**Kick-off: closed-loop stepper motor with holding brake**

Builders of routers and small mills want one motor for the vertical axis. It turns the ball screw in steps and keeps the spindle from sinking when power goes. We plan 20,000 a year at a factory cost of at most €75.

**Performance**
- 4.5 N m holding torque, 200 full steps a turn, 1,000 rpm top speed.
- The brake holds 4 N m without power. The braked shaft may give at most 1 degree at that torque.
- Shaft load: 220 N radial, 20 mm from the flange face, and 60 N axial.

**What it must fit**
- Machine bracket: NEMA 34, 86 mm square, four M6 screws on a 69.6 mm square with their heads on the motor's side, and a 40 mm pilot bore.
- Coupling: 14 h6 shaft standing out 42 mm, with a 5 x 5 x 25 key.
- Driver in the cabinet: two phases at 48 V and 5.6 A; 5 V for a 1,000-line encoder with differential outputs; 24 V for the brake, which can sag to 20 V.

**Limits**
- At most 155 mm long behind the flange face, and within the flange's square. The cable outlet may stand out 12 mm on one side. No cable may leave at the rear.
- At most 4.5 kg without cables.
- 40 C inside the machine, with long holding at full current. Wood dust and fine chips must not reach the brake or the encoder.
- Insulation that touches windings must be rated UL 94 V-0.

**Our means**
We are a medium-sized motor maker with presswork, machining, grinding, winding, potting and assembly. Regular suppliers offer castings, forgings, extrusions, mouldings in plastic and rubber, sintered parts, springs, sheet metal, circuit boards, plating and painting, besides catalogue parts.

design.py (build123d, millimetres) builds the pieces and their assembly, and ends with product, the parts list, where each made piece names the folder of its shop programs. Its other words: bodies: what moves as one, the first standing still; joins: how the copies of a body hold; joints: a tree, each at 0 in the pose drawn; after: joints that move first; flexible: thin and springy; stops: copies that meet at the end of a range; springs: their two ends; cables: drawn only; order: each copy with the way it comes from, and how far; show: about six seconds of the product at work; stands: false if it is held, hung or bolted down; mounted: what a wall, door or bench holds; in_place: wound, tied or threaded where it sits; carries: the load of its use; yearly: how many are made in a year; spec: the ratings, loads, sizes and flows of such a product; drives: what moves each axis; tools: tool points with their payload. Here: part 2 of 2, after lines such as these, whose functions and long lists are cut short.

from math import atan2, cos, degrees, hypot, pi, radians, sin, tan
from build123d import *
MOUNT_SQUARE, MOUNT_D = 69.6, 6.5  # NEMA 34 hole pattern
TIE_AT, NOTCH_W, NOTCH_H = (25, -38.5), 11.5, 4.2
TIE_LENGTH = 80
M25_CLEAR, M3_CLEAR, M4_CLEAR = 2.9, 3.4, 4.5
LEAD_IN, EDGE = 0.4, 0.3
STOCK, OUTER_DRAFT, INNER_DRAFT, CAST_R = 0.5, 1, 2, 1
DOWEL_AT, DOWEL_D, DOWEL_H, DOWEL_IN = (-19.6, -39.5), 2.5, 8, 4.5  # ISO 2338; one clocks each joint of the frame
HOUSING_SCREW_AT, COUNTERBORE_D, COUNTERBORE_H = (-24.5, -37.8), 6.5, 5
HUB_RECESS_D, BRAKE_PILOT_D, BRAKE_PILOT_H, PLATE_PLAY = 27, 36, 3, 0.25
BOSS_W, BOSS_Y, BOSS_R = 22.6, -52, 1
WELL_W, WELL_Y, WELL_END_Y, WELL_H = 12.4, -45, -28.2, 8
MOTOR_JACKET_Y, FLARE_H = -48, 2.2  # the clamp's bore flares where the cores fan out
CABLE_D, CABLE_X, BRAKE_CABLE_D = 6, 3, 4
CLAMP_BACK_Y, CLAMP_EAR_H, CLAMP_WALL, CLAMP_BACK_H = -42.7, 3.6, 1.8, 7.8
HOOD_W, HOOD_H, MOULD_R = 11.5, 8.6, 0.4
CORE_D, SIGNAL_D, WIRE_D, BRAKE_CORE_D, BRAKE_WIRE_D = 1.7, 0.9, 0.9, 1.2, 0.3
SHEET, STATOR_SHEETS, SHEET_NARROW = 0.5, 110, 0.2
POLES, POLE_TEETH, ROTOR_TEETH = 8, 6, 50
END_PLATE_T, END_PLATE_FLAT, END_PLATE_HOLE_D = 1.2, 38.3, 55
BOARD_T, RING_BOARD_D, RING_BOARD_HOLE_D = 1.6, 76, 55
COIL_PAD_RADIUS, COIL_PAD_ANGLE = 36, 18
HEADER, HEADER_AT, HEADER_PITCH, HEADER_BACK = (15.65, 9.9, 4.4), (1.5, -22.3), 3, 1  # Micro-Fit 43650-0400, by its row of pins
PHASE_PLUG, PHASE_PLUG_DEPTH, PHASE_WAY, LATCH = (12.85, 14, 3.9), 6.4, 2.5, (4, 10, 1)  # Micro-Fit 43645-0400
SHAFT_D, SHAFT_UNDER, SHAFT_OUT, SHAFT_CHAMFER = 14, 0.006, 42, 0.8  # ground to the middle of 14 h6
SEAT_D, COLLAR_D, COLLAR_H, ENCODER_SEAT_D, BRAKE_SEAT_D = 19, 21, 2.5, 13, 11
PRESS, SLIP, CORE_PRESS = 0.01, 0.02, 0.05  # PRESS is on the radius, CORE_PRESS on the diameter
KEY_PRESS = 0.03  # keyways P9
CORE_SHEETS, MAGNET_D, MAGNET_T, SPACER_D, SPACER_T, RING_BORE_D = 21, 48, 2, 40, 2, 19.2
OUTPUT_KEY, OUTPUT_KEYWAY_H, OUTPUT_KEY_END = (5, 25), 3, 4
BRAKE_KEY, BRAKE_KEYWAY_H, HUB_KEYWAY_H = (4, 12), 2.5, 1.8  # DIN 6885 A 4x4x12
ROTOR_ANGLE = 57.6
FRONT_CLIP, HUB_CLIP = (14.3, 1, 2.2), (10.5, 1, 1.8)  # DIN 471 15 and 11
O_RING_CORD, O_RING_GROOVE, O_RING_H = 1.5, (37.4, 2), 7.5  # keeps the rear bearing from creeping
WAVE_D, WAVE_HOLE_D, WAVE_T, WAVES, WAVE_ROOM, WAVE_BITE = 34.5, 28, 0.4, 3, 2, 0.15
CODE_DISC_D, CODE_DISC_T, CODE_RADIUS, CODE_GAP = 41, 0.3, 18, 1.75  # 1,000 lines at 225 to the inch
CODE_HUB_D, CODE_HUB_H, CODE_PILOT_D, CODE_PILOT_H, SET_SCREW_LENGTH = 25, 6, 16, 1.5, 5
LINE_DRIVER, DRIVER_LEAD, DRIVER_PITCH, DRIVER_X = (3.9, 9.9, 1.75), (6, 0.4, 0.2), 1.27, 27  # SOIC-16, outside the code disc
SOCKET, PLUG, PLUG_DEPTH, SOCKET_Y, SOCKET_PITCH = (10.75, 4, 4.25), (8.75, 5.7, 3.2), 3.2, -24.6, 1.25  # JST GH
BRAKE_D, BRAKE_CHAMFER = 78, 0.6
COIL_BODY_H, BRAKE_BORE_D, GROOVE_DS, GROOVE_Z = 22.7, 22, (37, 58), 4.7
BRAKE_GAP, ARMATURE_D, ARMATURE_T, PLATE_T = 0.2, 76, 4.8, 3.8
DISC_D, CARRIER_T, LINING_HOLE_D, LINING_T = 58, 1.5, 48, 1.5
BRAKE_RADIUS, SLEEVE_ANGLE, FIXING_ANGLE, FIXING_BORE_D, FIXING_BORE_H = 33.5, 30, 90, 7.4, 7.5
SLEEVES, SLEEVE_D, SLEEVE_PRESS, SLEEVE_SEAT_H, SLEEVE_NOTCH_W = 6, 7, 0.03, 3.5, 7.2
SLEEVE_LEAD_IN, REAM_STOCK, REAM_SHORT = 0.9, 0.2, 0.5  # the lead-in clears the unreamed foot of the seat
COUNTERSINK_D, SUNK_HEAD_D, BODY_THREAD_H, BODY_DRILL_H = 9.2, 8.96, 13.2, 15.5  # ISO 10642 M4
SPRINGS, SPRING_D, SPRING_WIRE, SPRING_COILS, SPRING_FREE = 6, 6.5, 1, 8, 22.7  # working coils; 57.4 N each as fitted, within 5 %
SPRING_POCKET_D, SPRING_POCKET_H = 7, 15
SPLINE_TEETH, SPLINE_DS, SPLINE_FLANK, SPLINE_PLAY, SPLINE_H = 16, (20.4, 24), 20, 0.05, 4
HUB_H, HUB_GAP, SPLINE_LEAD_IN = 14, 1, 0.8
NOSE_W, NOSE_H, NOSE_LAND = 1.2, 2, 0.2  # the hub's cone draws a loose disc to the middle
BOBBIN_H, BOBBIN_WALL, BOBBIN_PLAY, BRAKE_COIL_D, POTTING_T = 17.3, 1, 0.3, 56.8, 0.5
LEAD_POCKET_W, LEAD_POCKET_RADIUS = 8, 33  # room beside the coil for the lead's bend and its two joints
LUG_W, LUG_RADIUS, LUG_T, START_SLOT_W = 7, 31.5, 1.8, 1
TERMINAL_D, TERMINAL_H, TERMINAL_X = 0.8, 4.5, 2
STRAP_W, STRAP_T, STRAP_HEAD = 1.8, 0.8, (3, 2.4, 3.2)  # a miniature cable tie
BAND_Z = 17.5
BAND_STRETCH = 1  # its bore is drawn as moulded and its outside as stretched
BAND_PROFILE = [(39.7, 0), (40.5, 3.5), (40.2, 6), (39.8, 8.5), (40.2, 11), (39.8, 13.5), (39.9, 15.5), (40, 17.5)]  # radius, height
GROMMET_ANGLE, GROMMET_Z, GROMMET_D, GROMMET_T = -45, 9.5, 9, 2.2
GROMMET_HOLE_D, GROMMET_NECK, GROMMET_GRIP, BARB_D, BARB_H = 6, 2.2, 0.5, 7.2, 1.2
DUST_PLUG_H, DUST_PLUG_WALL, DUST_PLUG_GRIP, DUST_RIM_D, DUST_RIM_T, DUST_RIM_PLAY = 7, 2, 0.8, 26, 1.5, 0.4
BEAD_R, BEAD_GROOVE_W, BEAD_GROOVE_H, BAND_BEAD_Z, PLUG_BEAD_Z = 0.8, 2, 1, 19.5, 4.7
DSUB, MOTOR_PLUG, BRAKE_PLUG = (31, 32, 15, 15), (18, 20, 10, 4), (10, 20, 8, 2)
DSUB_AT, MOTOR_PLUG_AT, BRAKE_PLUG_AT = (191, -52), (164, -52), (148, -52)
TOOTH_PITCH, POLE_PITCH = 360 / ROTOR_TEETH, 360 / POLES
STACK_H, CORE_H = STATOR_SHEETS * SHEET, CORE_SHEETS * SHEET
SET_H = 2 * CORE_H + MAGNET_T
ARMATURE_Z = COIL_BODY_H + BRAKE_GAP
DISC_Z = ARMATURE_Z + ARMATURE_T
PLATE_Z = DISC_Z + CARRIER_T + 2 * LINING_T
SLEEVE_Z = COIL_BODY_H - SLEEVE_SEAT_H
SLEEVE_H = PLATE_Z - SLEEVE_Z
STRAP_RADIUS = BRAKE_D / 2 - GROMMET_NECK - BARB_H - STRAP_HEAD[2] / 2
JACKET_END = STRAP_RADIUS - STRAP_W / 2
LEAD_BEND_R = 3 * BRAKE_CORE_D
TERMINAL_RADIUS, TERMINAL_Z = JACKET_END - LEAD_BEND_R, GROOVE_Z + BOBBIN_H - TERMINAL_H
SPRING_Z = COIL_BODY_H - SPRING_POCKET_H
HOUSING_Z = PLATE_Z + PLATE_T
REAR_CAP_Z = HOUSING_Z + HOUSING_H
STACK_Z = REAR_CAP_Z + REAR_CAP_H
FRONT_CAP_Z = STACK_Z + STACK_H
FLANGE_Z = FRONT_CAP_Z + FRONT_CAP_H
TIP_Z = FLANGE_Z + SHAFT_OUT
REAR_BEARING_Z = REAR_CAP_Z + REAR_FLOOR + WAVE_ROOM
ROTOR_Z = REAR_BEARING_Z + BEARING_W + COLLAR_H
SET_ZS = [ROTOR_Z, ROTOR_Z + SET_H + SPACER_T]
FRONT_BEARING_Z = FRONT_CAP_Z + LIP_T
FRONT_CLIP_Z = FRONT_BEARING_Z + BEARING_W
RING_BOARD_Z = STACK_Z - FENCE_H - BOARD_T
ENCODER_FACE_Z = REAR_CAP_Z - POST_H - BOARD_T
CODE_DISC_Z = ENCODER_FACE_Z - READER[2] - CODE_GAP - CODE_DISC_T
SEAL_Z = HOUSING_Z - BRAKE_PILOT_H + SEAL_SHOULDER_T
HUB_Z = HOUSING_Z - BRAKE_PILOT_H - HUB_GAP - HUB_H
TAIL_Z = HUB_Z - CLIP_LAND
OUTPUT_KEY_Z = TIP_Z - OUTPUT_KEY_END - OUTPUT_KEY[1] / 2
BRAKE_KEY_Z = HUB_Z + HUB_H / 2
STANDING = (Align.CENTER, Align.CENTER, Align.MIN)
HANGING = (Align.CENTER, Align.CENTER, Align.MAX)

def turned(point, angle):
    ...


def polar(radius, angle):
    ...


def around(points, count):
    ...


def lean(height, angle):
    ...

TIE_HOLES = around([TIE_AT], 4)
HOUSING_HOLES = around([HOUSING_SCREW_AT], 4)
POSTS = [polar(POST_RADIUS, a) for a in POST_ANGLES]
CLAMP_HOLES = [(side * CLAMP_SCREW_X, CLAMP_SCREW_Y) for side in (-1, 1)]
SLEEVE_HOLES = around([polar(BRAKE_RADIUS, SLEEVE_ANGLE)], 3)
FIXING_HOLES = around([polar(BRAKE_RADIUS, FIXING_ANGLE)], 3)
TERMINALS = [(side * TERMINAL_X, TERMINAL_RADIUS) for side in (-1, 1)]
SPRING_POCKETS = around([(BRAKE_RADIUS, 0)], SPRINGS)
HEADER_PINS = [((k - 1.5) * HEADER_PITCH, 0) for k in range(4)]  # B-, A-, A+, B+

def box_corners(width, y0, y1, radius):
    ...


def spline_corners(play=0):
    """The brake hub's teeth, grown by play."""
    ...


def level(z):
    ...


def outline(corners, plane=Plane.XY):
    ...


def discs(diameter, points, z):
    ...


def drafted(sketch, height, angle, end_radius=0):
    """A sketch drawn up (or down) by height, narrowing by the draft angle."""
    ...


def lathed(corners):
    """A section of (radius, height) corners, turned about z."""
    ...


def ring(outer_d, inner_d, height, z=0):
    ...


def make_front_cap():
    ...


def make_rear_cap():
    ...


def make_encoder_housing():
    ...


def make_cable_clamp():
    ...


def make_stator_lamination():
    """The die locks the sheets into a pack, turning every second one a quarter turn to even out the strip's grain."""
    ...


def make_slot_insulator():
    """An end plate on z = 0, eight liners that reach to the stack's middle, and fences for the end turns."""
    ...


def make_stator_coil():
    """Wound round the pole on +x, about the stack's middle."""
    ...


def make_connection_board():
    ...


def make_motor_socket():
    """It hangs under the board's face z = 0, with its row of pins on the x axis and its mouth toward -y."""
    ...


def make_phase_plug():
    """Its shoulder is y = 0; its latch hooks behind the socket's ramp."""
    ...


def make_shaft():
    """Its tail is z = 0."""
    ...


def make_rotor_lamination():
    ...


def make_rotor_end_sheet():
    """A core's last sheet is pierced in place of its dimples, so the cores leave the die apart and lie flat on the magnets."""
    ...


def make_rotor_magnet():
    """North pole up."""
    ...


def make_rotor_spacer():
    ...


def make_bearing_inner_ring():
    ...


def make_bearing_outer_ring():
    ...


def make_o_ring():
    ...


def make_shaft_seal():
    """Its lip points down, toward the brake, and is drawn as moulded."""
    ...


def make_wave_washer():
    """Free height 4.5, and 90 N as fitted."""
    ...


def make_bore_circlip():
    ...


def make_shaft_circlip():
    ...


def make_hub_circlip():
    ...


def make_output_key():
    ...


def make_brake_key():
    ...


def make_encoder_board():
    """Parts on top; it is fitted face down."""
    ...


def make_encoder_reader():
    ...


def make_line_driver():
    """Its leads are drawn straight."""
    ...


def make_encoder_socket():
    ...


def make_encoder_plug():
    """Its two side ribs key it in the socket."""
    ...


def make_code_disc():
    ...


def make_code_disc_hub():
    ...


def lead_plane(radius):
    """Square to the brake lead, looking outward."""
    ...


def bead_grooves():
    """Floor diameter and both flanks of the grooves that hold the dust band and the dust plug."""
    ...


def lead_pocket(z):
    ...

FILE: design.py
def make_coil_body():
    (band_floor, band_z, _), (plug_floor, plug_z, _) = bead_grooves()
    with BuildPart() as body:
        add(ring(BRAKE_D, BRAKE_BORE_D, COIL_BODY_H))
        chamfer(body.edges().filter_by(GeomType.CIRCLE), BRAKE_CHAMFER)
        Cylinder(DUST_RIM_D / 2 + DUST_RIM_PLAY, DUST_RIM_T + DUST_RIM_PLAY, align=STANDING, mode=Mode.SUBTRACT)
        add(ring(BRAKE_D, band_floor, BEAD_GROOVE_W, band_z), mode=Mode.SUBTRACT)
        add(ring(plug_floor, BRAKE_BORE_D, BEAD_GROOVE_W, plug_z), mode=Mode.SUBTRACT)
        add(ring(GROOVE_DS[1], GROOVE_DS[0], COIL_BODY_H, GROOVE_Z), mode=Mode.SUBTRACT)
        with Locations(level(COIL_BODY_H)):
            with Locations(*SPRING_POCKETS):
                Hole(SPRING_POCKET_D / 2, SPRING_POCKET_H)
            with Locations(*SLEEVE_HOLES):
                Hole(4 / 2, BODY_THREAD_H)
                Hole(3.3 / 2, BODY_DRILL_H)
            with Locations(*FIXING_HOLES):
                Hole(M4_CLEAR / 2)
            with Locations(*SLEEVE_HOLES, *FIXING_HOLES):
                Hole((SLEEVE_D - REAM_STOCK) / 2, SLEEVE_SEAT_H)
                CounterSinkHole(SLEEVE_D / 2, SLEEVE_D / 2 + EDGE, SLEEVE_SEAT_H - REAM_SHORT, 90)
        extrude(lead_pocket(GROOVE_Z), COIL_BODY_H, mode=Mode.SUBTRACT)
        extrude(discs(FIXING_BORE_D, FIXING_HOLES, 0), FIXING_BORE_H, mode=Mode.SUBTRACT)
        with BuildSketch(lead_plane(LEAD_POCKET_RADIUS)):
            Circle(GROMMET_HOLE_D / 2)
        extrude(amount=BRAKE_D / 2, mode=Mode.SUBTRACT)
    return body.part


def terminal_lug():
    """On the bobbin's upper flange, toward +y; it lies in the lead's pocket and clocks the bobbin."""
    with BuildPart() as lug:
        for root, thickness in ((BRAKE_COIL_D / 2 - 1, BOBBIN_WALL), (BRAKE_COIL_D / 2 + 0.1, LUG_T)):
            corners = [(-LUG_W / 2, root), (LUG_W / 2, root), (LUG_W / 2, LUG_RADIUS, 1), (-LUG_W / 2, LUG_RADIUS, 1)]
            extrude(outline(corners, level(BOBBIN_H)), -thickness)
    return lug.part


def bobbin_cores():
    """The terminals' holes, and the slot that keeps the start of the wire off the later layers."""
    with BuildPart() as cores:
        with BuildSketch(level(BOBBIN_H)):
            add(outline(box_corners(START_SLOT_W, (GROOVE_DS[0] + BOBBIN_PLAY) / 2 + BOBBIN_WALL + EDGE, LUG_RADIUS + 1, MOULD_R)))
            with Locations(*TERMINALS):
                Circle(TERMINAL_D / 2)
        extrude(amount=-LUG_T)
    return cores.part


def make_bobbin():
    bore, rim = (GROOVE_DS[0] + BOBBIN_PLAY) / 2, GROOVE_DS[1] / 2 - BOBBIN_PLAY
    barrel, slope = bore + BOBBIN_WALL, lean(rim - bore - BOBBIN_WALL, OUTER_DRAFT)
    mouth = bore + lean(BOBBIN_H / 2, OUTER_DRAFT)
    with BuildPart() as bobbin:
        with BuildSketch(Plane.XZ) as section:
            Polygon((mouth, 0), (rim, 0), (rim, BOBBIN_WALL - slope), (barrel, BOBBIN_WALL),
                    (barrel, BOBBIN_H - BOBBIN_WALL), (rim, BOBBIN_H - BOBBIN_WALL + slope), (rim, BOBBIN_H),
                    (mouth, BOBBIN_H), (bore, BOBBIN_H / 2), align=None)
            fillet(section.vertices().group_by(Axis.X)[-2], MOULD_R)
        revolve(axis=Axis.Z)
        add(terminal_lug())
        add(bobbin_cores(), mode=Mode.SUBTRACT)
    return bobbin.part


def make_terminal():
    """Its knurl cuts into the bobbin, and the resin then shuts it in. It is drawn plain"""
    with BuildPart() as pin:
        Cylinder(TERMINAL_D / 2, TERMINAL_H, align=STANDING)
    return pin.part


def make_cable_tie():
    """Drawn tight on the brake lead's jacket behind the grommet and potted in, it takes a pull off the joints."""
    with BuildPart() as tie:
        add(ring(BRAKE_CABLE_D + 2 * STRAP_T, BRAKE_CABLE_D, STRAP_W, -STRAP_W / 2))
        with Locations((0, (BRAKE_CABLE_D + STRAP_T + STRAP_HEAD[1]) / 2)):
            Box(*STRAP_HEAD)
    return tie.part


def make_brake_coil():
    with BuildPart() as coil:
        add(ring(BRAKE_COIL_D, GROOVE_DS[0] + BOBBIN_PLAY + 2 * BOBBIN_WALL, BOBBIN_H - 2 * BOBBIN_WALL))
        fillet(coil.edges().filter_by(GeomType.CIRCLE), MOULD_R)
    return coil.part


def make_potting():
    """Resin round and over the coil, the lead's joints, its tie and the grommet's barb, on the groove's floor as z = 0."""
    lead_z, joints_z, way = GROMMET_Z - GROOVE_Z, TERMINAL_Z - GROOVE_Z, 1.2 * BRAKE_CORE_D
    with BuildPart() as resin:
        add(ring(GROOVE_DS[1], GROOVE_DS[0], POTTING_T, BOBBIN_H))
        add(ring(GROOVE_DS[1], GROOVE_DS[1] - 2 * BOBBIN_PLAY, BOBBIN_H))
        add(ring(GROOVE_DS[1], BRAKE_COIL_D, BOBBIN_H - 2 * BOBBIN_WALL, BOBBIN_WALL))
        extrude(lead_pocket(0) - discs(GROOVE_DS[1], [(0, 0)], 0), BOBBIN_H + POTTING_T, dir=(0, 0, 1))
        add(terminal_lug(), rotation=(0, 0, GROMMET_ANGLE - 90), mode=Mode.SUBTRACT)
        with Locations(Pos(Z=-GROOVE_Z) * lead_plane(BRAKE_D / 2).location):
            add(make_grommet(), mode=Mode.SUBTRACT)
            Cylinder(BRAKE_CABLE_D / 2, BRAKE_D / 2 - JACKET_END, align=HANGING, mode=Mode.SUBTRACT)
        with Locations(Pos(Z=-GROOVE_Z) * lead_plane(STRAP_RADIUS).location):
            add(make_cable_tie(), mode=Mode.SUBTRACT)
        # The two cores, their joints and the coil's ends leave one room
        with BuildSketch(Plane.XZ.rotated((0, 0, GROMMET_ANGLE))):
            with Locations((JACKET_END, lead_z + LEAD_BEND_R)):
                Circle(LEAD_BEND_R + way / 2)
                Circle(LEAD_BEND_R - way / 2, mode=Mode.SUBTRACT)
                Rectangle(2 * LEAD_BEND_R, 2 * LEAD_BEND_R, align=Align.MAX, mode=Mode.INTERSECT)
            with Locations((TERMINAL_RADIUS, lead_z + LEAD_BEND_R)):
                Rectangle(way, joints_z - lead_z - LEAD_BEND_R, align=(Align.CENTER, Align.MIN))
            with Locations((TERMINAL_RADIUS + way / 2, joints_z)):
                Rectangle(2 * way, TERMINAL_H - LUG_T, align=(Align.MAX, Align.MIN))
        extrude(amount=TERMINAL_X + way / 2, both=True, mode=Mode.SUBTRACT)
    return resin.part


def make_brake_spring():
    return ring(SPRING_D, SPRING_D - 2 * SPRING_WIRE, ARMATURE_Z - SPRING_Z)


def sleeve_profile(stock=0):
    """The outside, from end to end; stock is left for grinding."""
    radius, low, high = (SLEEVE_D + SLEEVE_PRESS) / 2, -stock, SLEEVE_H + stock
    lead_in = SLEEVE_LEAD_IN * (EDGE + stock) / EDGE + stock
    return [(radius - EDGE, low), (radius + stock, low + lead_in), (radius + stock, high - lead_in), (radius - EDGE, high)]


def make_sleeve():
    """Pressed into the coil body; all six are then ground in one pass to their height over the pole face, which sets the gap."""
    return lathed([(M4_CLEAR / 2, 0), *sleeve_profile(), (M4_CLEAR / 2, SLEEVE_H)])


def make_armature():
    with BuildPart() as armature:
        with BuildSketch() as sketch:
            Circle(ARMATURE_D / 2)
            with PolarLocations(BRAKE_RADIUS + SLEEVE_NOTCH_W / 2, SLEEVES, SLEEVE_ANGLE):
                SlotCenterToCenter(SLEEVE_NOTCH_W, SLEEVE_NOTCH_W, mode=Mode.SUBTRACT)
            fillet([v for v in sketch.vertices() if hypot(v.X, v.Y) > ARMATURE_D / 2 - 0.01 and abs(v.Y) > 1], 1.5)
            Circle(BRAKE_BORE_D / 2, mode=Mode.SUBTRACT)
        extrude(amount=ARMATURE_T)
    return armature.part


def make_fixed_plate():
    with BuildPart() as plate:
        add(ring(BRAKE_D, BRAKE_PILOT_D, PLATE_T))
        with Locations(level(PLATE_T)):
            with Locations(*SLEEVE_HOLES):
                CounterSinkHole(M4_CLEAR / 2, COUNTERSINK_D / 2, counter_sink_angle=90)
            with Locations(*FIXING_HOLES):
                Hole(M4_CLEAR / 2)
    return plate.part


def make_disc_carrier():
    with BuildPart() as carrier:
        with BuildSketch():
            Circle(DISC_D / 2)
            add(outline(spline_corners(SPLINE_PLAY)), mode=Mode.SUBTRACT)
        extrude(amount=CARRIER_T)
    return carrier.part


def make_lining():
    return ring(DISC_D, LINING_HOLE_D, LINING_T)


def hub_bore(diameter, key_w):
    with BuildSketch() as sketch:
        Circle(diameter / 2)
        Rectangle(diameter / 2 + HUB_KEYWAY_H, key_w, align=(Align.MIN, Align.CENTER))
    return sketch.sketch


def spline_lead_in():
    """Bevels the ends of the teeth that the disc meets first, from their roots."""
    (root, tip), z = (d / 2 for d in SPLINE_DS), HUB_H - SPLINE_H
    return lathed([(root, z), (tip + 1, z), (tip + 1, z + SPLINE_LEAD_IN), (tip - EDGE, z + SPLINE_LEAD_IN)])


def hub_nose():
    """What the collar lacks at its end: a cone, and a land that keeps the punch's rim thick."""
    root = SPLINE_DS[0] / 2
    return lathed([(root - NOSE_LAND - NOSE_W, 0), (root, 0), (root, NOSE_H), (root - NOSE_LAND, NOSE_H)])


def make_brake_hub():
    """The collar is as wide as the spline's root, so it centres the disc before the teeth meet."""
    with BuildPart() as hub:
        Cylinder(SPLINE_DS[0] / 2, HUB_H - SPLINE_H, align=STANDING)
        extrude(outline(spline_corners(), level(HUB_H - SPLINE_H)), SPLINE_H)
        add([spline_lead_in(), hub_nose()], mode=Mode.SUBTRACT)
        extrude(hub_bore(BRAKE_SEAT_D, BRAKE_KEY[0] - KEY_PRESS), HUB_H, mode=Mode.SUBTRACT)
        with Locations(level(HUB_H)):
            Cone(BRAKE_SEAT_D / 2 - EDGE, BRAKE_SEAT_D / 2 + EDGE, 2 * EDGE, align=HANGING, mode=Mode.SUBTRACT)
    return hub.part


def make_dust_band():
    inside = (BRAKE_D - BAND_STRETCH) / 2
    with BuildPart() as band:
        with BuildSketch(Plane.XZ):
            with BuildLine():
                Spline(*BAND_PROFILE)
                Polyline(BAND_PROFILE[-1], (inside, BAND_PROFILE[-1][1]), (inside, 0), BAND_PROFILE[0])
            make_face()
            with Locations((inside, BAND_BEAD_Z - BAND_Z)):
                Circle(BEAD_R)
        revolve(axis=Axis.Z)
    return band.part


def make_grommet():
    with BuildPart() as grommet:
        Cylinder(GROMMET_D / 2, GROMMET_T, align=STANDING)
        Cylinder((GROMMET_HOLE_D + GROMMET_GRIP) / 2, GROMMET_NECK, align=HANGING)
        with Locations((0, 0, -GROMMET_NECK)):
            Cylinder(BARB_D / 2, BARB_H, align=HANGING)
        chamfer(grommet.edges().group_by(Axis.Z)[0], 2 * LEAD_IN)
        Hole(BRAKE_CABLE_D / 2)
        fillet(grommet.edges().group_by(Axis.Z)[-1], 1)
    return grommet.part


def make_dust_plug():
    with BuildPart() as plug:
        Cylinder(DUST_RIM_D / 2, DUST_RIM_T, align=STANDING)
        Cylinder((BRAKE_BORE_D + DUST_PLUG_GRIP) / 2, DUST_PLUG_H, align=STANDING)
        with Locations((0, 0, PLUG_BEAD_Z - DUST_RIM_PLAY)):
            Torus((BRAKE_BORE_D + DUST_PLUG_GRIP) / 2, BEAD_R)
        chamfer(plug.edges().group_by(Axis.Z)[-1], 2 * LEAD_IN)
        add(drafted(discs(BRAKE_BORE_D - 2 * DUST_PLUG_WALL, [(0, 0)], DUST_PLUG_H), DUST_RIM_T - DUST_PLUG_H, INNER_DRAFT, 1), mode=Mode.SUBTRACT)
    return plug.part


# ---- Screws and plugs
def shank(diameter, length):
    with BuildPart() as part:
        Cylinder(diameter / 2, length, align=HANGING)
        chamfer(part.edges().group_by(Axis.Z)[0], 0.12 * diameter)
    return part.part


def hexagon(across, z):
    with BuildSketch(level(z)) as sketch:
        RegularPolygon(across / 2, 6, major_radius=False)
    return sketch.sketch


def pan_screw(diameter, length, head_d, head_h):
    """ISO 7045, with its cross recess."""
    with BuildPart() as screw:
        with BuildSketch(Plane.XZ):
            with BuildLine():
                rim, crown = (head_d / 2, 0.4 * head_h), (0.15 * head_d, head_h)
                Polyline(crown, (0, head_h), (0, 0), (head_d / 2, 0), rim)
                TangentArc(crown, rim, tangent=(1, 0))
            make_face()
        revolve(axis=Axis.Z)
        add(shank(diameter, length))
        with BuildSketch(Plane.XZ, Plane.YZ):
            Polygon((-0.1 * head_d, 0.4 * head_h), (0.1 * head_d, 0.4 * head_h), (0.27 * head_d, head_h), (-0.27 * head_d, head_h), align=None)
        extrude(amount=0.11 * diameter, both=True, mode=Mode.SUBTRACT)
    return screw.part


def cap_screw(diameter, length, head_d, key):
    """ISO 4762."""
    with BuildPart() as screw:
        Cylinder(head_d / 2, diameter, align=STANDING)
        chamfer(screw.edges().group_by(Axis.Z)[-1], 0.1 * diameter)
        add(shank(diameter, length))
        extrude(hexagon(key, diameter), -0.55 * diameter, mode=Mode.SUBTRACT)
    return screw.part


def make_tie_screw():
    return pan_screw(4, TIE_LENGTH, 8, 3.1)


def make_clamp_screw():
    return pan_screw(2.5, 10, 5, 2.1)


def make_board_screw():
    return pan_screw(2.5, 6, 5, 2.1)


def make_housing_screw():
    return cap_screw(3, 16, 5.5, 2.5)


def make_brake_screw():
    return cap_screw(4, 35, 7, 3)


def make_sleeve_screw():
    """ISO 10642 M4x25."""
    with BuildPart() as screw:
        add(shank(4, 25))
        Cone(4 / 2, SUNK_HEAD_D / 2, (SUNK_HEAD_D - 4) / 2, align=HANGING)
        extrude(hexagon(2.5, 0), -1.8, mode=Mode.SUBTRACT)
    return screw.part


def make_set_screw():
    """ISO 4026 M3x5."""
    with BuildPart() as screw:
        add(shank(3, SET_SCREW_LENGTH))
        extrude(hexagon(1.5, 0), -1.6, mode=Mode.SUBTRACT)
    return screw.part


def make_dowel():
    with BuildPart() as dowel:
        Cylinder(DOWEL_D / 2, DOWEL_H, align=STANDING)
        chamfer(dowel.edges().filter_by(GeomType.CIRCLE), DOWEL_D / 10)
    return dowel.part


def plug_body(width, length, height):
    """A cable plug along +x; the cable enters at the origin."""
    with BuildPart() as body:
        with BuildSketch(Plane.YZ):
            RectangleRounded(width, height, height / 5)
        extrude(amount=length)
        chamfer(body.edges().group_by(Axis.X)[0], height / 8)
    return body.part


def power_plug(width, length, height, ways):
    """One row of keyed sockets at 4.2 pitch, with a latch on top."""
    with BuildPart() as plug:
        add(plug_body(width, length, height))
        with BuildSketch(Plane.YZ.offset(length)):
            with GridLocations(4.2, 0, ways, 1):
                Trapezoid(3.7, 3.7, 82)
                Circle(0.9, mode=Mode.SUBTRACT)
        extrude(amount=9)
        with Locations((length, 0, height / 2)):
            Box(12, 4, 1.5, align=STANDING)
    return plug.part


def make_motor_plug():
    return power_plug(*MOTOR_PLUG)


def make_brake_plug():
    return power_plug(*BRAKE_PLUG)


def make_signal_plug():
    """D-sub, shell size E, three rows of five pins."""
    width, length, height, ways = DSUB
    with BuildPart() as plug:
        add(plug_body(width, length, height))
        with BuildSketch(Plane.YZ.offset(length)) as shell:
            Trapezoid(18.5, 9, 80)
            fillet(shell.vertices(), 2.5)
            offset(amount=-0.5, mode=Mode.SUBTRACT)
            with GridLocations(2.3, 2, ways // 3, 3):
                Circle(0.4)
            with GridLocations(25, 0, 2, 1):
                Circle(1.4)
        extrude(amount=6)
    return plug.part


# ---- Cable runs
def cable(diameter, finish, *points):
    return {"d": diameter, "finish": finish, "through": [["frame", list(at), list(way)] for at, way in points]}


def smooth(first_way, spots, last_way):
    """Spots of a free run, each headed from the one before to the one after."""
    ways = [tuple((Vector(b) - Vector(a)).normalized()) for a, b in zip(spots, spots[2:])]
    return zip(spots, [first_way, *ways, last_way])


def by_lead(radius, side, z):
    """A point in the brake, to one side of its lead's line."""
    return turned((radius, side, z), GROMMET_ANGLE)


def copies(name, count, first=1):
    return [f"{name}-{k}" for k in range(first, first + count)]


UP, DOWN, FRONT, BACK, RIGHT = [0, 0, 1], [0, 0, -1], [0, -1, 0], [0, 1, 0], [1, 0, 0]
LEAD_WAY = [*polar(1, GROMMET_ANGLE), 0]
ENCODER_RUN = [(-3.2, -66, 50.8), (-2.3, -86, 52), (2, -101, 52.5), (8.5, -114, 53), (18.5, -124, 52.5), (33, -133, 49),
               (85, -146, 30), (140, -138, 11), (181, -99, 7.5)]
MOTOR_RUN = [(3.5, -66, 50.4), (5.5, -78, 49.3), (9.5, -92, 46.6), (16, -104, 45), (26, -116, 44), (40, -126, 40.5),
             (82, -133, 22), (126, -122, 7), (157, -89, 5)]
BRAKE_RUN = [(37, -36.5, 9.2), (47.5, -47, 7.6), (56.5, -59, 4.8), (67.5, -73, 3.8), (80, -87, 2.8), (108, -98, 2.2), (138, -83, 2.8)]
PLUG_Y = SOCKET_Y - SOCKET[1] / 2 + PLUG_DEPTH - PLUG[1] / 2
PLUG_Z = ENCODER_FACE_Z - SOCKET[2] / 2
INWARD, ACROSS = [*polar(-1, GROMMET_ANGLE), 0], [*polar(1, GROMMET_ANGLE + 90), 0]
JOINT_Z, START_Z = TERMINAL_Z + (TERMINAL_H - LUG_T) / 2, GROOVE_Z + BOBBIN_H - BOBBIN_WALL
PHASE_PLUG_AT = (HEADER_AT[0], HEADER_AT[1] + HEADER_BACK - HEADER[1], RING_BOARD_Z - HEADER[2] / 2)
PHASE_PLUG_END = Vector(PHASE_PLUG_AT) + (0, PHASE_PLUG_DEPTH - PHASE_PLUG[1], 0)

if __name__ == "__main__":
    stator_lamination, rotor_lamination = make_stator_lamination(), make_rotor_lamination()
    insulator, stator_coil, magnet, lining = make_slot_insulator(), make_stator_coil(), make_rotor_magnet(), make_lining()
    inner_ring, outer_ring = make_bearing_inner_ring(), make_bearing_outer_ring()
    spring, sleeve, sleeve_screw, brake_screw = make_brake_spring(), make_sleeve(), make_sleeve_screw(), make_brake_screw()
    tie_screw, housing_screw, clamp_screw, board_screw = make_tie_screw(), make_housing_screw(), make_clamp_screw(), make_board_screw()
    end_sheet, dowel, terminal = make_rotor_end_sheet(), make_dowel(), make_terminal()
    rotor, over, to_lead = Rot(Z=ROTOR_ANGLE), Rot(Y=180), Rot(Z=GROMMET_ANGLE - 90)
    # The outer cores are north poles; the inner two are south poles, and lie turned over
    north, south = Location(), Pos(Z=CORE_H) * Rot(X=180)
    cores = [(SET_ZS[0], north), (SET_ZS[0] + CORE_H + MAGNET_T, south), (SET_ZS[1], south), (SET_ZS[1] + CORE_H + MAGNET_T, north)]
    assembly = Compound(children=[
        Location((0, 0, FRONT_CAP_Z)) * make_front_cap(),  # Front cap-1
        Location((0, 0, REAR_CAP_Z)) * make_rear_cap(),  # Rear cap-1
        Location((0, 0, HOUSING_Z)) * make_encoder_housing(),  # Encoder housing-1
        Location((0, 0, REAR_CAP_Z)) * make_cable_clamp(),  # Cable clamp-1
        *[Location((0, 0, STACK_Z + k * SHEET), (0, 0, 90 * (k % 2))) * stator_lamination for k in range(STATOR_SHEETS)],  # Stator lamination
        Location((0, 0, STACK_Z)) * over * insulator,  # Slot insulator-1
        Location((0, 0, FRONT_CAP_Z)) * insulator,  # Slot insulator-2
        *[Location((0, 0, STACK_Z + STACK_H / 2), (0, 0, k * POLE_PITCH)) * stator_coil for k in range(POLES)],  # Stator coil
        Location((0, 0, RING_BOARD_Z)) * make_connection_board(),  # Connection board-1
        Location((*HEADER_AT, RING_BOARD_Z)) * make_motor_socket(),  # Motor socket-1
        Location(PHASE_PLUG_AT) * make_phase_plug(),  # Phase plug-1
        *[Location((*DOWEL_AT, z)) * dowel for z in (REAR_CAP_Z + DOWEL_IN - DOWEL_H, STACK_Z - DOWEL_IN, FRONT_CAP_Z + DOWEL_IN - DOWEL_H)],  # Dowel
        *[Location((x, y, FLANGE_Z - NOTCH_H)) * tie_screw for x, y in TIE_HOLES],  # Tie screw
        *[Location((x, y, HOUSING_Z + COUNTERBORE_H)) * over * housing_screw for x, y in HOUSING_HOLES],  # Housing screw
        *[Location((x, y, REAR_CAP_Z + CLAMP_EAR_H)) * clamp_screw for x, y in CLAMP_HOLES],  # Clamp screw
        rotor * Location((0, 0, TAIL_Z)) * make_shaft(),  # Shaft-1
        *[rotor * Pos(Z=z) * side * Pos(Z=k * SHEET) * rotor_lamination for z, side in cores for k in range(CORE_SHEETS - 1)],  # Rotor lamination
        *[rotor * Pos(Z=z) * side * Pos(Z=CORE_H - SHEET) * end_sheet for z, side in cores],  # Rotor end sheet
        Location((0, 0, SET_ZS[0] + CORE_H + MAGNET_T)) * over * magnet,  # Rotor magnet-1
        Location((0, 0, SET_ZS[1] + CORE_H)) * magnet,  # Rotor magnet-2
        Location((0, 0, ROTOR_Z + SET_H)) * make_rotor_spacer(),  # Rotor spacer-1
        *[Location((0, 0, z)) * inner_ring for z in (REAR_BEARING_Z, FRONT_BEARING_Z)],  # Bearing inner ring
        *[Location((0, 0, z)) * outer_ring for z in (REAR_BEARING_Z, FRONT_BEARING_Z)],  # Bearing outer ring
        Location((0, 0, REAR_BEARING_Z - WAVE_ROOM / 2)) * make_wave_washer(),  # Wave washer-1
        Location((0, 0, REAR_CAP_Z + O_RING_H)) * make_o_ring(),  # O-ring-1
        Location((0, 0, FRONT_CLIP_Z)) * make_bore_circlip(),  # Bore circlip-1
        Location((0, 0, FRONT_CLIP_Z)) * make_shaft_circlip(),  # Shaft circlip-1
        rotor * Location((SHAFT_D / 2 - OUTPUT_KEYWAY_H, 0, OUTPUT_KEY_Z)) * make_output_key(),  # Output key-1
        Location((0, 0, ENCODER_FACE_Z + BOARD_T)) * over * make_encoder_board(),  # Encoder board-1
        Location((0, CODE_RADIUS, ENCODER_FACE_Z)) * over * make_encoder_reader(),  # Encoder reader-1
        Location((DRIVER_X, 0, ENCODER_FACE_Z)) * over * make_line_driver(),  # Line driver-1
        Location((0, SOCKET_Y, ENCODER_FACE_Z)) * over * make_encoder_socket(),  # Encoder socket-1
        Location((0, PLUG_Y, PLUG_Z)) * over * make_encoder_plug(),  # Encoder plug-1
        *[Location((x, y, ENCODER_FACE_Z)) * over * board_screw for x, y in POSTS],  # Board screw
        Location((0, 0, CODE_DISC_Z)) * make_code_disc(),  # Code disc-1
        Location((0, 0, CODE_DISC_Z - CODE_HUB_H)) * make_code_disc_hub(),  # Code disc hub-1
        Location((0, -(ENCODER_SEAT_D - SLIP) / 2 - SET_SCREW_LENGTH, CODE_DISC_Z - CODE_HUB_H / 2), (90, 0, 0)) * make_set_screw(),  # Set screw-1
        Location((0, 0, SEAL_Z)) * make_shaft_seal(),  # Shaft seal-1
        rotor * Location((0, 0, HUB_Z)) * make_brake_hub(),  # Brake hub-1
        rotor * Location((BRAKE_SEAT_D / 2 - BRAKE_KEYWAY_H, 0, BRAKE_KEY_Z)) * make_brake_key(),  # Brake key-1
        Location((0, 0, HUB_Z - HUB_CLIP[1])) * make_hub_circlip(),  # Hub circlip-1
        Location((0, 0, PLATE_Z)) * make_fixed_plate(),  # Fixed plate-1
        rotor * Location((0, 0, DISC_Z + LINING_T)) * make_disc_carrier(),  # Disc carrier-1
        *[Location((0, 0, z)) * lining for z in (DISC_Z, PLATE_Z - LINING_T)],  # Lining
        Location((0, 0, ARMATURE_Z)) * make_armature(),  # Armature-1
        Location((0, 0, 0)) * make_coil_body(),  # Coil body-1
        to_lead * Location((0, 0, GROOVE_Z)) * make_bobbin(),  # Bobbin-1
        *[to_lead * Location((x, y, TERMINAL_Z)) * terminal for x, y in TERMINALS],  # Terminal
        lead_plane(STRAP_RADIUS).location * make_cable_tie(),  # Cable tie-1
        Location((0, 0, GROOVE_Z + BOBBIN_WALL)) * make_brake_coil(),  # Brake coil-1
        Location((0, 0, GROOVE_Z)) * make_potting(),  # Potting-1
        *[Location((x, y, SPRING_Z)) * spring for x, y in SPRING_POCKETS],  # Brake spring
        *[Location((x, y, SLEEVE_Z)) * sleeve for x, y in SLEEVE_HOLES + FIXING_HOLES],  # Sleeve
        *[Location((x, y, HOUSING_Z - (COUNTERSINK_D - SUNK_HEAD_D) / 2)) * sleeve_screw for x, y in SLEEVE_HOLES],  # Sleeve screw
        *[Location((x, y, FIXING_BORE_H)) * over * brake_screw for x, y in FIXING_HOLES],  # Brake screw
        Location((0, 0, BAND_Z)) * make_dust_band(),  # Dust band-1
        lead_plane(BRAKE_D / 2).location * make_grommet(),  # Grommet-1

        Location((0, 0, DUST_RIM_PLAY)) * make_dust_plug(),  # Dust plug-1
        Location((*MOTOR_PLUG_AT, MOTOR_PLUG[2] / 2), (0, 0, 90)) * make_motor_plug(),  # Motor plug-1
        Location((*DSUB_AT, DSUB[2] / 2), (0, 0, 90)) * make_signal_plug(),  # Signal plug-1
        Location((*BRAKE_PLUG_AT, BRAKE_PLUG[2] / 2), (0, 0, 90)) * make_brake_plug(),  # Brake plug-1
    ])

STATOR_STACK = copies("Stator lamination", STATOR_SHEETS)
CORES = [[*copies("Rotor lamination", CORE_SHEETS - 1, 1 + k * (CORE_SHEETS - 1)), f"Rotor end sheet-{k + 1}"] for k in range(4)]
ROTOR_SHEETS, ROTOR_RINGS = [sheet for core in CORES for sheet in core], ["Rotor magnet-1", "Rotor spacer-1", "Rotor magnet-2"]
COILS = copies("Stator coil", POLES)

product = {
    "name": "Closed-loop stepper motor with holding brake",
    "yearly": 20000,
    "pieces": {
        # Two warnings are printed on and not drawn: the block under the spindle, on the coil body's rear face beside
        # the brake screws, and the hot surface, on a side of the rear cap
        "Front cap": {"folder": "front_cap", "material": "aluminium A380", "finish": "black paint"},
        "Rear cap": {"folder": "rear_cap", "material": "aluminium A380", "finish": "black paint", "inside": "aluminium"},
        "Encoder housing": {"folder": "encoder_housing", "material": "aluminium A380", "finish": "black paint", "inside": "aluminium"},
        "Cable clamp": {"folder": "cable_clamp", "material": "PA6-GF30", "finish": "black plastic"},
        # All sheets are cut from strip that comes with its C5 insulation, which bears the stator's welds
        "Stator lamination": {"folder": "stator_lamination", "material": "electrical steel M400-50A", "finish": "#3a3a3a paint"},
        "Rotor lamination": {"folder": "rotor_lamination", "material": "electrical steel M400-50A", "finish": "steel"},
        "Rotor end sheet": {"folder": "rotor_end_sheet", "material": "electrical steel M400-50A", "finish": "steel"},
        "Slot insulator": {"folder": "slot_insulator", "material": "PA6-GF30 V0", "finish": "#e8e2cf plastic"},
        "Connection board": {"folder": "connection_board", "material": "FR4", "finish": "green plastic"},
        "Shaft": {"folder": "shaft", "material": "stainless steel 303", "finish": "stainless steel"},
        "Rotor spacer": {"folder": "rotor_spacer", "material": "aluminium 5052-H32", "finish": "aluminium"},
        "Encoder board": {"folder": "encoder_board", "material": "FR4", "finish": "green plastic"},
        "Code disc hub": {"folder": "code_disc_hub", "material": "aluminium 6061-T6", "finish": "aluminium"},
        "Coil body": {"folder": "coil_body", "material": "mild steel S235", "finish": "zinc steel"},
        "Bobbin": {"folder": "bobbin", "material": "PA6-GF30 V0", "finish": "#e8e2cf plastic"},
        "Brake spring": {"folder": "brake_spring", "material": "spring steel", "finish": "steel"},
        "Sleeve": {"folder": "sleeve", "material": "cold-heading steel C10C", "finish": "steel"},
        "Armature": {"folder": "armature", "material": "mild steel S235", "finish": "zinc steel"},
        "Fixed plate": {"folder": "fixed_plate", "material": "mild steel S235", "finish": "zinc steel"},
        "Disc carrier": {"folder": "disc_carrier", "material": "stainless steel 304", "finish": "stainless steel"},
        "Lining": {"folder": "lining", "material": "bakelite", "finish": "#4a3b32 plastic"},
        "Brake hub": {"folder": "brake_hub", "material": "sintered steel", "finish": "steel"},
        "Dust band": {"folder": "dust_band", "material": "rubber NBR", "finish": "black rubber"},
        "Grommet": {"folder": "grommet", "material": "rubber NBR", "finish": "black rubber"},
        "Dust plug": {"folder": "dust_plug", "material": "rubber NBR", "finish": "black rubber"},
        "Stator coil": {"bought": "enamelled copper wire 0.9, class B, 25 turns, 0.1 ohm, 5.6 A", "material": "copper", "finish": "copper", "grams": 23},
        "Brake coil": {"bought": "enamelled copper wire 0.3, class F, 1220 turns, 45 ohm, 24 V 12.8 W", "material": "copper", "finish": "copper", "grams": 117},
        "Potting": {"bought": "epoxy potting resin, UL 94 V-0", "material": "resin", "finish": "black plastic", "grams": 6},
        "Terminal": {"bought": "knurled press-in solder pin 0.8 x 4.5, tinned", "material": "brass C260", "finish": "zinc steel", "grams": 0.02},
        "Cable tie": {"bought": "nylon cable tie 71 x 1.8, cut off", "material": "PA6", "finish": "white plastic", "grams": 0.1},
        "Rotor magnet": {"bought": "NdFeB N35SH ring magnet 48 x 19.2 x 2, axially oriented, supplied unmagnetised", "material": "neodymium", "finish": "chrome", "grams": 23},
        # Shielded, with C3 clearance: the stainless shaft grows more than the rings as the motor warms
        "Bearing inner ring": {"bought": "BEARING 6202 C3", "material": "steel", "finish": "steel", "grams": 16},
        "Bearing outer ring": {"bought": "BEARING 6202 C3", "material": "steel", "finish": "steel", "grams": 29},
        "O-ring": {"bought": "ORING 35x1.5", "material": "rubber NBR"},
        "Shaft seal": {"bought": "shaft seal 13 x 19 x 3, one lip, no spring", "material": "rubber FKM", "finish": "black rubber", "grams": 1},
        "Wave washer": {"bought": "bearing preload wave washer 34.5 x 28 x 0.4", "material": "spring steel", "finish": "blackened steel", "grams": 1, "flexible": True},
        "Bore circlip": {"bought": "circlip DIN 472 35 x 1.5", "material": "spring steel", "finish": "blackened steel", "grams": 4, "flexible": True},
        "Shaft circlip": {"bought": "circlip DIN 471 15 x 1", "material": "spring steel", "finish": "blackened steel", "grams": 0.8, "flexible": True},
        "Hub circlip": {"bought": "circlip DIN 471 11 x 1", "material": "spring steel", "finish": "blackened steel", "grams": 0.5, "flexible": True},
        "Output key": {"bought": "parallel key DIN 6885 A 5 x 5 x 25", "material": "steel C45", "finish": "steel", "grams": 4.7},
        "Brake key": {"bought": "parallel key DIN 6885 A 4 x 4 x 12", "material": "steel C45", "finish": "steel", "grams": 1.4},
        "Code disc": {"bought": "reflective code disc 41 x 16 x 0.3, 1000 lines", "material": "stainless steel 304", "finish": "chrome", "grams": 3},
        # At full current in a 40 C machine the housing nears 100 C; the reader bears 115 C and the line driver 125 C
        "Encoder reader": {"bought": "reflective optical encoder chip AEDR-9820, 5 V, -40 to 115 C", "material": "resin", "finish": "black plastic", "grams": 0.1},
        "Line driver": {"bought": "quad RS-422 line driver, SOIC-16, 5 V, -40 to 125 C", "material": "resin", "finish": "black plastic", "grams": 0.2},
        "Encoder socket": {"bought": "socket JST SM06B-GHS-TB", "material": "PA6", "finish": "white plastic", "grams": 0.2},
        "Encoder plug": {"bought": "plug JST GHR-06V-S", "material": "PA6", "finish": "white plastic", "grams": 0.2},
        "Motor socket": {"bought": "socket Molex Micro-Fit 43650-0400, 4 ways, 8.5 A", "material": "PA6", "finish": "black plastic", "grams": 1.2},
        "Phase plug": {"bought": "plug Molex Micro-Fit 43645-0400, 4 ways, 8.5 A", "material": "PA6", "finish": "black plastic", "grams": 1},
        "Motor plug": {"bought": "keyed cable plug, 4 ways, 4.2 pitch, 9 A", "material": "PA6", "finish": "black plastic", "grams": 6},
        "Brake plug": {"bought": "keyed cable plug, 2 ways, 4.2 pitch, 9 A", "material": "PA6", "finish": "black plastic", "grams": 3},
        "Signal plug": {"bought": "D-sub HD15 cable plug", "material": "PVC", "finish": "black plastic", "grams": 20},
        "Tie screw": {"bought": "long pan head screw M4 x 80, cross recess", "material": "steel", "finish": "zinc steel", "grams": 8,
                      "threads": [{"male": True, "d": 4, "pitch": 0.7, "from": [0, 0, 20 - TIE_LENGTH], "to": [0, 0, -TIE_LENGTH]}]},
        "Clamp screw": {"bought": "ISO7045 M2.5x10", "finish": "zinc steel"},
        "Board screw": {"bought": "ISO7045 M2.5x6"},
        "Housing screw": {"bought": "ISO4762 M3x16"},
        "Brake screw": {"bought": "ISO4762 M4x35"},
        "Sleeve screw": {"bought": "ISO10642 M4x25"},
        "Set screw": {"bought": "ISO4026 M3x5"},
        "Dowel": {"bought": "ISO2338 2.5x8"},
    },
    "bodies": {
        "frame": ["Front cap-1"],
        "rotor": ["Shaft-1", *ROTOR_SHEETS, *ROTOR_RINGS, *copies("Bearing inner ring", 2), "Shaft circlip-1", "Output key-1",
                  "Code disc-1", "Code disc hub-1", "Set screw-1", "Brake hub-1", "Brake key-1", "Hub circlip-1"],
        "armature": ["Armature-1"],
        "friction disc": ["Disc carrier-1", *copies("Lining", 2)],
    },
    # Every screw is set with a medium-strength thread locker
    "joins": [
        # The stack is held to its height within 0.25, and eight TIG seams run down its shallow grooves
        *[[a, b, "weld"] for a, b in zip(STATOR_STACK, STATOR_STACK[1:])],
        # The wound stator is dipped in varnish and baked; only then are its end faces cleaned and its bore honed
        ["Slot insulator-1", STATOR_STACK[0], "glue"],
        ["Slot insulator-2", STATOR_STACK[-1], "glue"],
        *[[coil, insulator, "glue"] for coil in COILS for insulator in copies("Slot insulator", 2)],
        ["Connection board-1", "Slot insulator-1", "glue"],  # with epoxy, after the honing
        ["Motor socket-1", "Connection board-1", "solder"],
        ["Phase plug-1", "Motor socket-1", "snap"],
        *[[dowel, cap, "press"] for dowel, cap in zip(copies("Dowel", 3), ("Rear cap-1", "Rear cap-1", "Front cap-1"))],
        # The four cores are pressed on, lined up by their tongues, and shut in the magnets and the spacer
        *[[piece, "Shaft-1", "press"] for piece in ROTOR_SHEETS],
        *[[piece, "Shaft-1", "glue"] for piece in ROTOR_RINGS],
        *[[piece, "Shaft-1", "press"] for piece in (*copies("Bearing inner ring", 2), "Output key-1", "Brake key-1", "Brake hub-1")],
        ["Shaft seal-1", "Encoder housing-1", "press"],
        ["Bearing outer ring-1", "O-ring-1", "press"],  # held against turning only; the wave washer still slides it
        ["Encoder reader-1", "Encoder board-1", "solder"],
        ["Line driver-1", "Encoder board-1", "solder"],
        ["Encoder socket-1", "Encoder board-1", "solder"],
        ["Encoder plug-1", "Encoder socket-1", "press"],  # its own latch holds it
        ["Code disc-1", "Code disc hub-1", "glue"],
        *[[piece, "Disc carrier-1", "glue"] for piece in copies("Lining", 2)],
        ["Brake coil-1", "Bobbin-1", "tie"],
        *[[terminal, "Bobbin-1", "press"] for terminal in copies("Terminal", 2)],
        *[["Potting-1", piece, "glue"] for piece in ("Coil body-1", "Bobbin-1", "Brake coil-1", "Grommet-1", "Cable tie-1", *copies("Terminal", 2))],
        *[[sleeve, "Coil body-1", "press"] for sleeve in copies("Sleeve", SLEEVES)],
        # Band and plug also have a bead in a groove, and the grommet a barb
        *[[piece, "Coil body-1", "press"] for piece in ("Dust band-1", "Grommet-1", "Dust plug-1")],
    ],
    "joints": [
        {"name": "shaft", "type": "hinge", "on": "frame", "moves": "rotor", "at": [0, 0, FLANGE_Z], "axis": UP, "after": {"brake": -BRAKE_GAP}},
        {"name": "brake", "type": "slide", "on": "frame", "moves": "armature", "at": [0, 0, ARMATURE_Z], "axis": UP, "range": [-BRAKE_GAP, 0]},
        {"name": "disc float", "type": "slide", "on": "rotor", "moves": "friction disc", "at": [0, 0, DISC_Z], "axis": UP,
         "range": [-BRAKE_GAP, 0], "after": {"brake": -BRAKE_GAP}},
    ],
    "stops": [
        {"joint": "brake", "at": -BRAKE_GAP, "between": ["Armature-1", "Coil body-1"]},
        {"joint": "brake", "at": 0, "between": ["Armature-1", "Lining-1"]},
        {"joint": "disc float", "at": -BRAKE_GAP, "between": ["Lining-1", "Armature-1"]},
        {"joint": "disc float", "at": 0, "between": ["Lining-2", "Fixed plate-1"]},
    ],
    # Brake torque: 344 N of springs x 2 faces x 26.5 mm = 6.4 N m at a friction of 0.35 and 4.6 at 0.25; rated 4
    # Backlash when braked: 0.5 degrees in the spline, and 0.3 more in the armature's notches near the full torque
    "springs": [{"copy": name, "from": ["frame", [x, y, SPRING_Z]], "to": ["armature", [x, y, ARMATURE_Z]]}
                for name, (x, y) in zip(copies("Brake spring", SPRINGS), SPRING_POCKETS)],
    "drives": [
        # 50 teeth and two phases give 200 steps of 1.8 degrees
        # The rating is the holding torque; at the top speed of 1,000 rpm under half of it is left
        {"joint": "shaft", "by": ["Stator coil-1", "Rotor magnet-1"], "rated": 4.5, "peak": 4.5, "speed": 6000, "brake": True},
    ],
    "tools": [{"on": "Shaft-1", "at": [0, 0, FLANGE_Z + 20], "payload_kg": 6}],  # the shaft's axial rating of 60 N
    # Rails, all from the closed-loop driver in the machine's cabinet, which limits their currents.
    # The machine's stop button cuts both phases and the brake, and its bracket earths the frame by the bare flange.
    #   phase A, 48 V chopped to 5.6 A: motor plug, motor cable, phase plug, motor socket, connection board, coils 7, 1, 3, 5 in series
    #   phase B, 48 V chopped to 5.6 A: the same way, coils 8, 2, 4, 6 in series
    #   brake, 24 V 0.53 A from the brake output with its suppressor: brake plug, brake lead, terminals, brake coil
    #   encoder, 5 V 0.1 A: signal plug, encoder cable, encoder plug and board; A+, A-, B+ and B- go back the same way
    "cables": [
        # Motor cable, 4 x 0.75 mm2, its cores, and both ends of each coil
        cable(CABLE_D, "black rubber", ((CABLE_X, MOTOR_JACKET_Y, REAR_CAP_Z), FRONT),
              *smooth(FRONT, [(CABLE_X, BOSS_Y - 1, REAR_CAP_Z), *MOTOR_RUN, (*MOTOR_PLUG_AT, MOTOR_PLUG[2] / 2)], BACK)),
        *[cable(CORE_D, f"{colour} plastic", ((CABLE_X + dx * CORE_D / 2, MOTOR_JACKET_Y, REAR_CAP_Z + dz * CORE_D / 2), BACK),
                (PHASE_PLUG_END + pin, BACK))
          for colour, pin, (dx, dz) in zip(("black", "blue", "red", "green"), HEADER_PINS, ((-1, 1), (-1, -1), (1, -1), (1, 1)))],
        *[cable(WIRE_D, "copper", ((x, y, STACK_Z - END_PLATE_T - 1), DOWN), ((x, y, RING_BOARD_Z + BOARD_T), DOWN))
          for x, y in around([polar(COIL_PAD_RADIUS, -COIL_PAD_ANGLE), polar(COIL_PAD_RADIUS, COIL_PAD_ANGLE)], POLES)],
        # Encoder cable and its cores: three pairs in a shield that ends on the signal plug's shell
        cable(CABLE_D, "black rubber", ((-CABLE_X, WELL_Y, REAR_CAP_Z), FRONT),
              *smooth(FRONT, [(-CABLE_X, BOSS_Y - 1, REAR_CAP_Z), *ENCODER_RUN, (*DSUB_AT, DSUB[2] / 2)], BACK)),
        *[cable(SIGNAL_D, f"{colour} plastic", ((-CABLE_X + (k // 2 - 1) * SIGNAL_D, WELL_Y, REAR_CAP_Z - (k % 2 + 0.5) * SIGNAL_D), BACK),
                (((k - 2.5) * SOCKET_PITCH, PLUG_Y - PLUG[1] / 2, PLUG_Z), BACK))
          for k, colour in enumerate(("green", "yellow", "blue", "black", "white", "red"))],
        # Brake lead, 2 x 0.3 mm2, its cores, and the start and the end of the coil
        cable(BRAKE_CABLE_D, "black rubber", (lead_plane(JACKET_END).origin, LEAD_WAY),
              *smooth(LEAD_WAY, [tuple(lead_plane(BRAKE_D / 2 + GROMMET_T).origin), *BRAKE_RUN, (*BRAKE_PLUG_AT, BRAKE_PLUG[2] / 2)], BACK)),
        *[cable(BRAKE_CORE_D, f"{colour} plastic", (by_lead(JACKET_END, side * BRAKE_CORE_D * 0.6, GROMMET_Z), INWARD),
                (by_lead(TERMINAL_RADIUS, side * BRAKE_CORE_D, GROMMET_Z + LEAD_BEND_R), UP), (by_lead(TERMINAL_RADIUS, side * TERMINAL_X, TERMINAL_Z), UP))
          for colour, side in (("red", 1), ("black", -1))],
        cable(BRAKE_WIRE_D, "copper", (by_lead(GROOVE_DS[0] / 2 + 2 * BOBBIN_WALL, 0, START_Z), LEAD_WAY),
              (by_lead(BRAKE_COIL_D / 2, 0, START_Z + BRAKE_WIRE_D), LEAD_WAY), (by_lead(TERMINAL_RADIUS, 0, START_Z - LUG_T / 2), DOWN),
              (by_lead(TERMINAL_RADIUS, TERMINAL_X, JOINT_Z), ACROSS)),
        cable(BRAKE_WIRE_D, "copper", *[(by_lead(radius, -TERMINAL_X, JOINT_Z), LEAD_WAY) for radius in (BRAKE_COIL_D / 2 - 0.1, TERMINAL_RADIUS)]),
    ],
    "order": [
        # The dies stack and lock the five packs
        *[{"group": name, "steps": [{"put": pack[:1]}, *[{"put": [sheet], "from": way, "travel": 2} for sheet in pack[1:]]]}
          for name, pack, way in zip(("stator pack", *copies("core", 4)), (STATOR_STACK, *CORES), (UP, UP, DOWN, DOWN, UP))],
        {"group": "connection board", "steps": [
            {"put": ["Connection board-1"]},
            {"put": ["Motor socket-1"], "from": DOWN, "travel": 10},
        ]},
        {"group": "stator", "steps": [
            {"put": ["@stator pack"]},
            {"put": ["Slot insulator-1"], "from": DOWN, "travel": 30},
            {"put": ["Slot insulator-2"], "from": UP, "travel": 30},
            {"put": COILS, "in_place": "wound"},  # then varnished, baked and honed
            {"put": ["@connection board"], "from": DOWN, "travel": 10},
        ]},
        {"group": "front cap", "steps": [
            {"put": ["Front cap-1"]},
            {"put": ["Dowel-3"], "from": DOWN, "travel": 10},
            {"put": ["Bearing inner ring-2", "Bearing outer ring-2"], "from": UP, "travel": 20},
            {"put": ["Bore circlip-1"], "from": UP, "travel": 10},
        ]},
        {"group": "rotor", "steps": [
            {"put": ["Shaft-1"]},
            *[{"put": [piece], "from": UP, "travel": 115}
              for piece in ("@core-1", "Rotor magnet-1", "@core-2", "Rotor spacer-1", "@core-3", "Rotor magnet-2", "@core-4")],
            # The rotor is ground, washed and lacquered, and only then magnetised, one set at a time
            # Each bearing is pressed on by its inner ring, with the shaft's other end on an anvil
            {"put": ["Bearing inner ring-1", "Bearing outer ring-1"], "from": DOWN, "travel": 55},
            {"put": ["@front cap"], "from": UP, "travel": 70},
            {"put": ["Shaft circlip-1"], "from": UP, "travel": 55},
        ]},
        {"group": "housing", "steps": [
            {"put": ["Encoder housing-1"]},
            {"put": ["Shaft seal-1"], "from": UP, "travel": 20},
        ]},
        {"group": "encoder board", "steps": [
            {"put": ["Encoder board-1"]},
            {"put": ["Encoder reader-1", "Line driver-1", "Encoder socket-1"], "from": DOWN, "travel": 10},
        ]},
        {"group": "code wheel", "steps": [
            {"put": ["Code disc hub-1"]},
            {"put": ["Code disc-1"], "from": UP, "travel": 10},
        ]},
        {"group": "friction disc", "steps": [
            {"put": ["Disc carrier-1"]},
            {"put": ["Lining-1"], "from": DOWN, "travel": 10},
            {"put": ["Lining-2"], "from": UP, "travel": 10},
        ]},
        {"group": "brake coil", "steps": [
            {"put": ["Bobbin-1"]},
            {"put": copies("Terminal", 2), "from": UP, "travel": 10},
            {"put": ["Brake coil-1"], "in_place": "wound"},
        ]},
        {"group": "brake", "steps": [
            {"put": ["Coil body-1"]},
            {"put": copies("Sleeve", SLEEVES), "from": UP, "travel": 15},
            {"put": ["Grommet-1"], "from": LEAD_WAY, "travel": 15},
            {"put": ["Cable tie-1"], "path": [by_lead(-1, 0, 0), [0, 0, 20]]},  # drawn tight on the lead, once that is through the grommet
            {"put": ["@brake coil"], "from": UP, "travel": 35},  # the cores are soldered on first, and their slack is drawn out as it sinks
            {"put": ["Potting-1"], "in_place": "poured"},
            {"put": copies("Brake spring", SPRINGS), "from": UP, "travel": 25},
            {"put": ["Armature-1"], "from": UP, "travel": 15},
            {"put": ["@friction disc"], "from": UP, "travel": 15},
            {"put": ["Fixed plate-1"], "from": UP, "travel": 15},
            {"put": copies("Sleeve screw", 3), "from": UP, "travel": 30},  # they reach their threads with the springs still free, and draw the plate down
            {"put": ["Dust band-1"], "from": UP, "travel": 25},
        ]},
        {"group": "rear cap", "steps": [
            {"put": ["Rear cap-1"]},
            {"put": ["Dowel-1"], "from": DOWN, "travel": 10},
            {"put": ["Dowel-2"], "from": UP, "travel": 10},
            {"put": ["Wave washer-1"], "from": UP, "travel": 20},  # a dab of grease keeps it in its seat
            {"put": ["O-ring-1"], "from": UP, "travel": 20},
        ]},
        # The motor is built on its rotor: the nest grips the shaft's output end and backs its end face, and the frame hangs free
        {"put": ["@rotor"]},
        {"put": ["@stator"], "from": DOWN, "travel": 120},  # on a guide that takes the magnets' side pull
        {"put": ["@rear cap"], "from": DOWN, "travel": 60},
        {"put": copies("Tie screw", 4), "from": UP, "travel": 90},
        {"put": ["Phase plug-1"], "from": FRONT, "travel": 25},
        {"put": ["@encoder board"], "from": DOWN, "travel": 40},
        {"put": copies("Board screw", 3), "from": DOWN, "travel": 40},
        {"put": ["@code wheel"], "from": DOWN, "travel": 35},
        {"put": ["Set screw-1"], "from": FRONT, "travel": 45},
        {"put": ["Encoder plug-1"], "from": FRONT, "travel": 25},
        {"put": ["@housing"], "from": DOWN, "travel": 40},
        {"put": copies("Housing screw", 4), "from": DOWN, "travel": 30},
        {"put": ["Cable clamp-1"], "path": [[0, 0, CABLE_D / 2 + 1], [0, -15, 0]]},
        {"put": copies("Clamp screw", 2), "from": UP, "travel": 20},
        {"put": ["Brake key-1"], "from": [*polar(1, ROTOR_ANGLE), 0], "travel": 15},
        {"put": ["Brake hub-1"], "from": DOWN, "travel": 25},  # pressed on against the nest, so that no bearing takes the force
        {"put": ["Hub circlip-1"], "from": DOWN, "travel": 10},
        {"put": ["@brake"], "from": DOWN, "travel": 25},  # with its coil powered, so that the disc finds the spline
        {"put": copies("Brake screw", 3), "from": DOWN, "travel": 50},
        {"put": ["Dust plug-1"], "from": DOWN, "travel": 15},
        {"put": ["Output key-1"], "from": [*polar(1, ROTOR_ANGLE), 0], "travel": 15},  # once the motor is out of its nest
        {"put": ["Motor plug-1", "Signal plug-1", "Brake plug-1"], "from": BACK, "travel": 20},
    ],
    "show": [
        {"move": {"brake": -BRAKE_GAP, "disc float": -BRAKE_GAP / 2}, "seconds": 0.5},
        *[{"move": {"shaft": k * TOOTH_PITCH / 4}, "seconds": 0.2} for k in range(1, 5)],
        {"move": {"shaft": 720}, "seconds": 2.4},
        {"move": {"shaft": 540}, "seconds": 0.9},
        {"move": {"shaft": 360}, "seconds": 0.9},
        {"move": {"brake": 0, "disc float": 0}, "seconds": 0.5},
    ],
    "carries": [{"on": ["Shaft-1"], "newtons": 60}],
    "spec": {
        "size": [None, None, TIP_Z],
        "grams": 3600,
        "mates": [["Front cap-1", f"holes {MOUNT_SQUARE}"]],
        "volts": 48,
        # At 20 V and 100 C the brake coil's 412 ampere-turns pull with about 610 N across the new gap, against 344 N of springs
        # It still releases when wear has opened the gap to 0.3; at 24 V to about 0.4 hot, and to 0.5 cold
        "work": [{"drive": "brake", "by": "motor", "out": "brake", "travel": BRAKE_GAP, "rated": 610}],
        "loads": [{"on": "Shaft-1", "newtons": 220, "way": RIGHT, "at": [0, 0, FLANGE_Z + 20]}, {"joint": "shaft", "newton_metres": 4.5}],
    },
    "stands": False,  # in use it is bolted on by its flange
    "mounted": ["Front cap-1"],
}
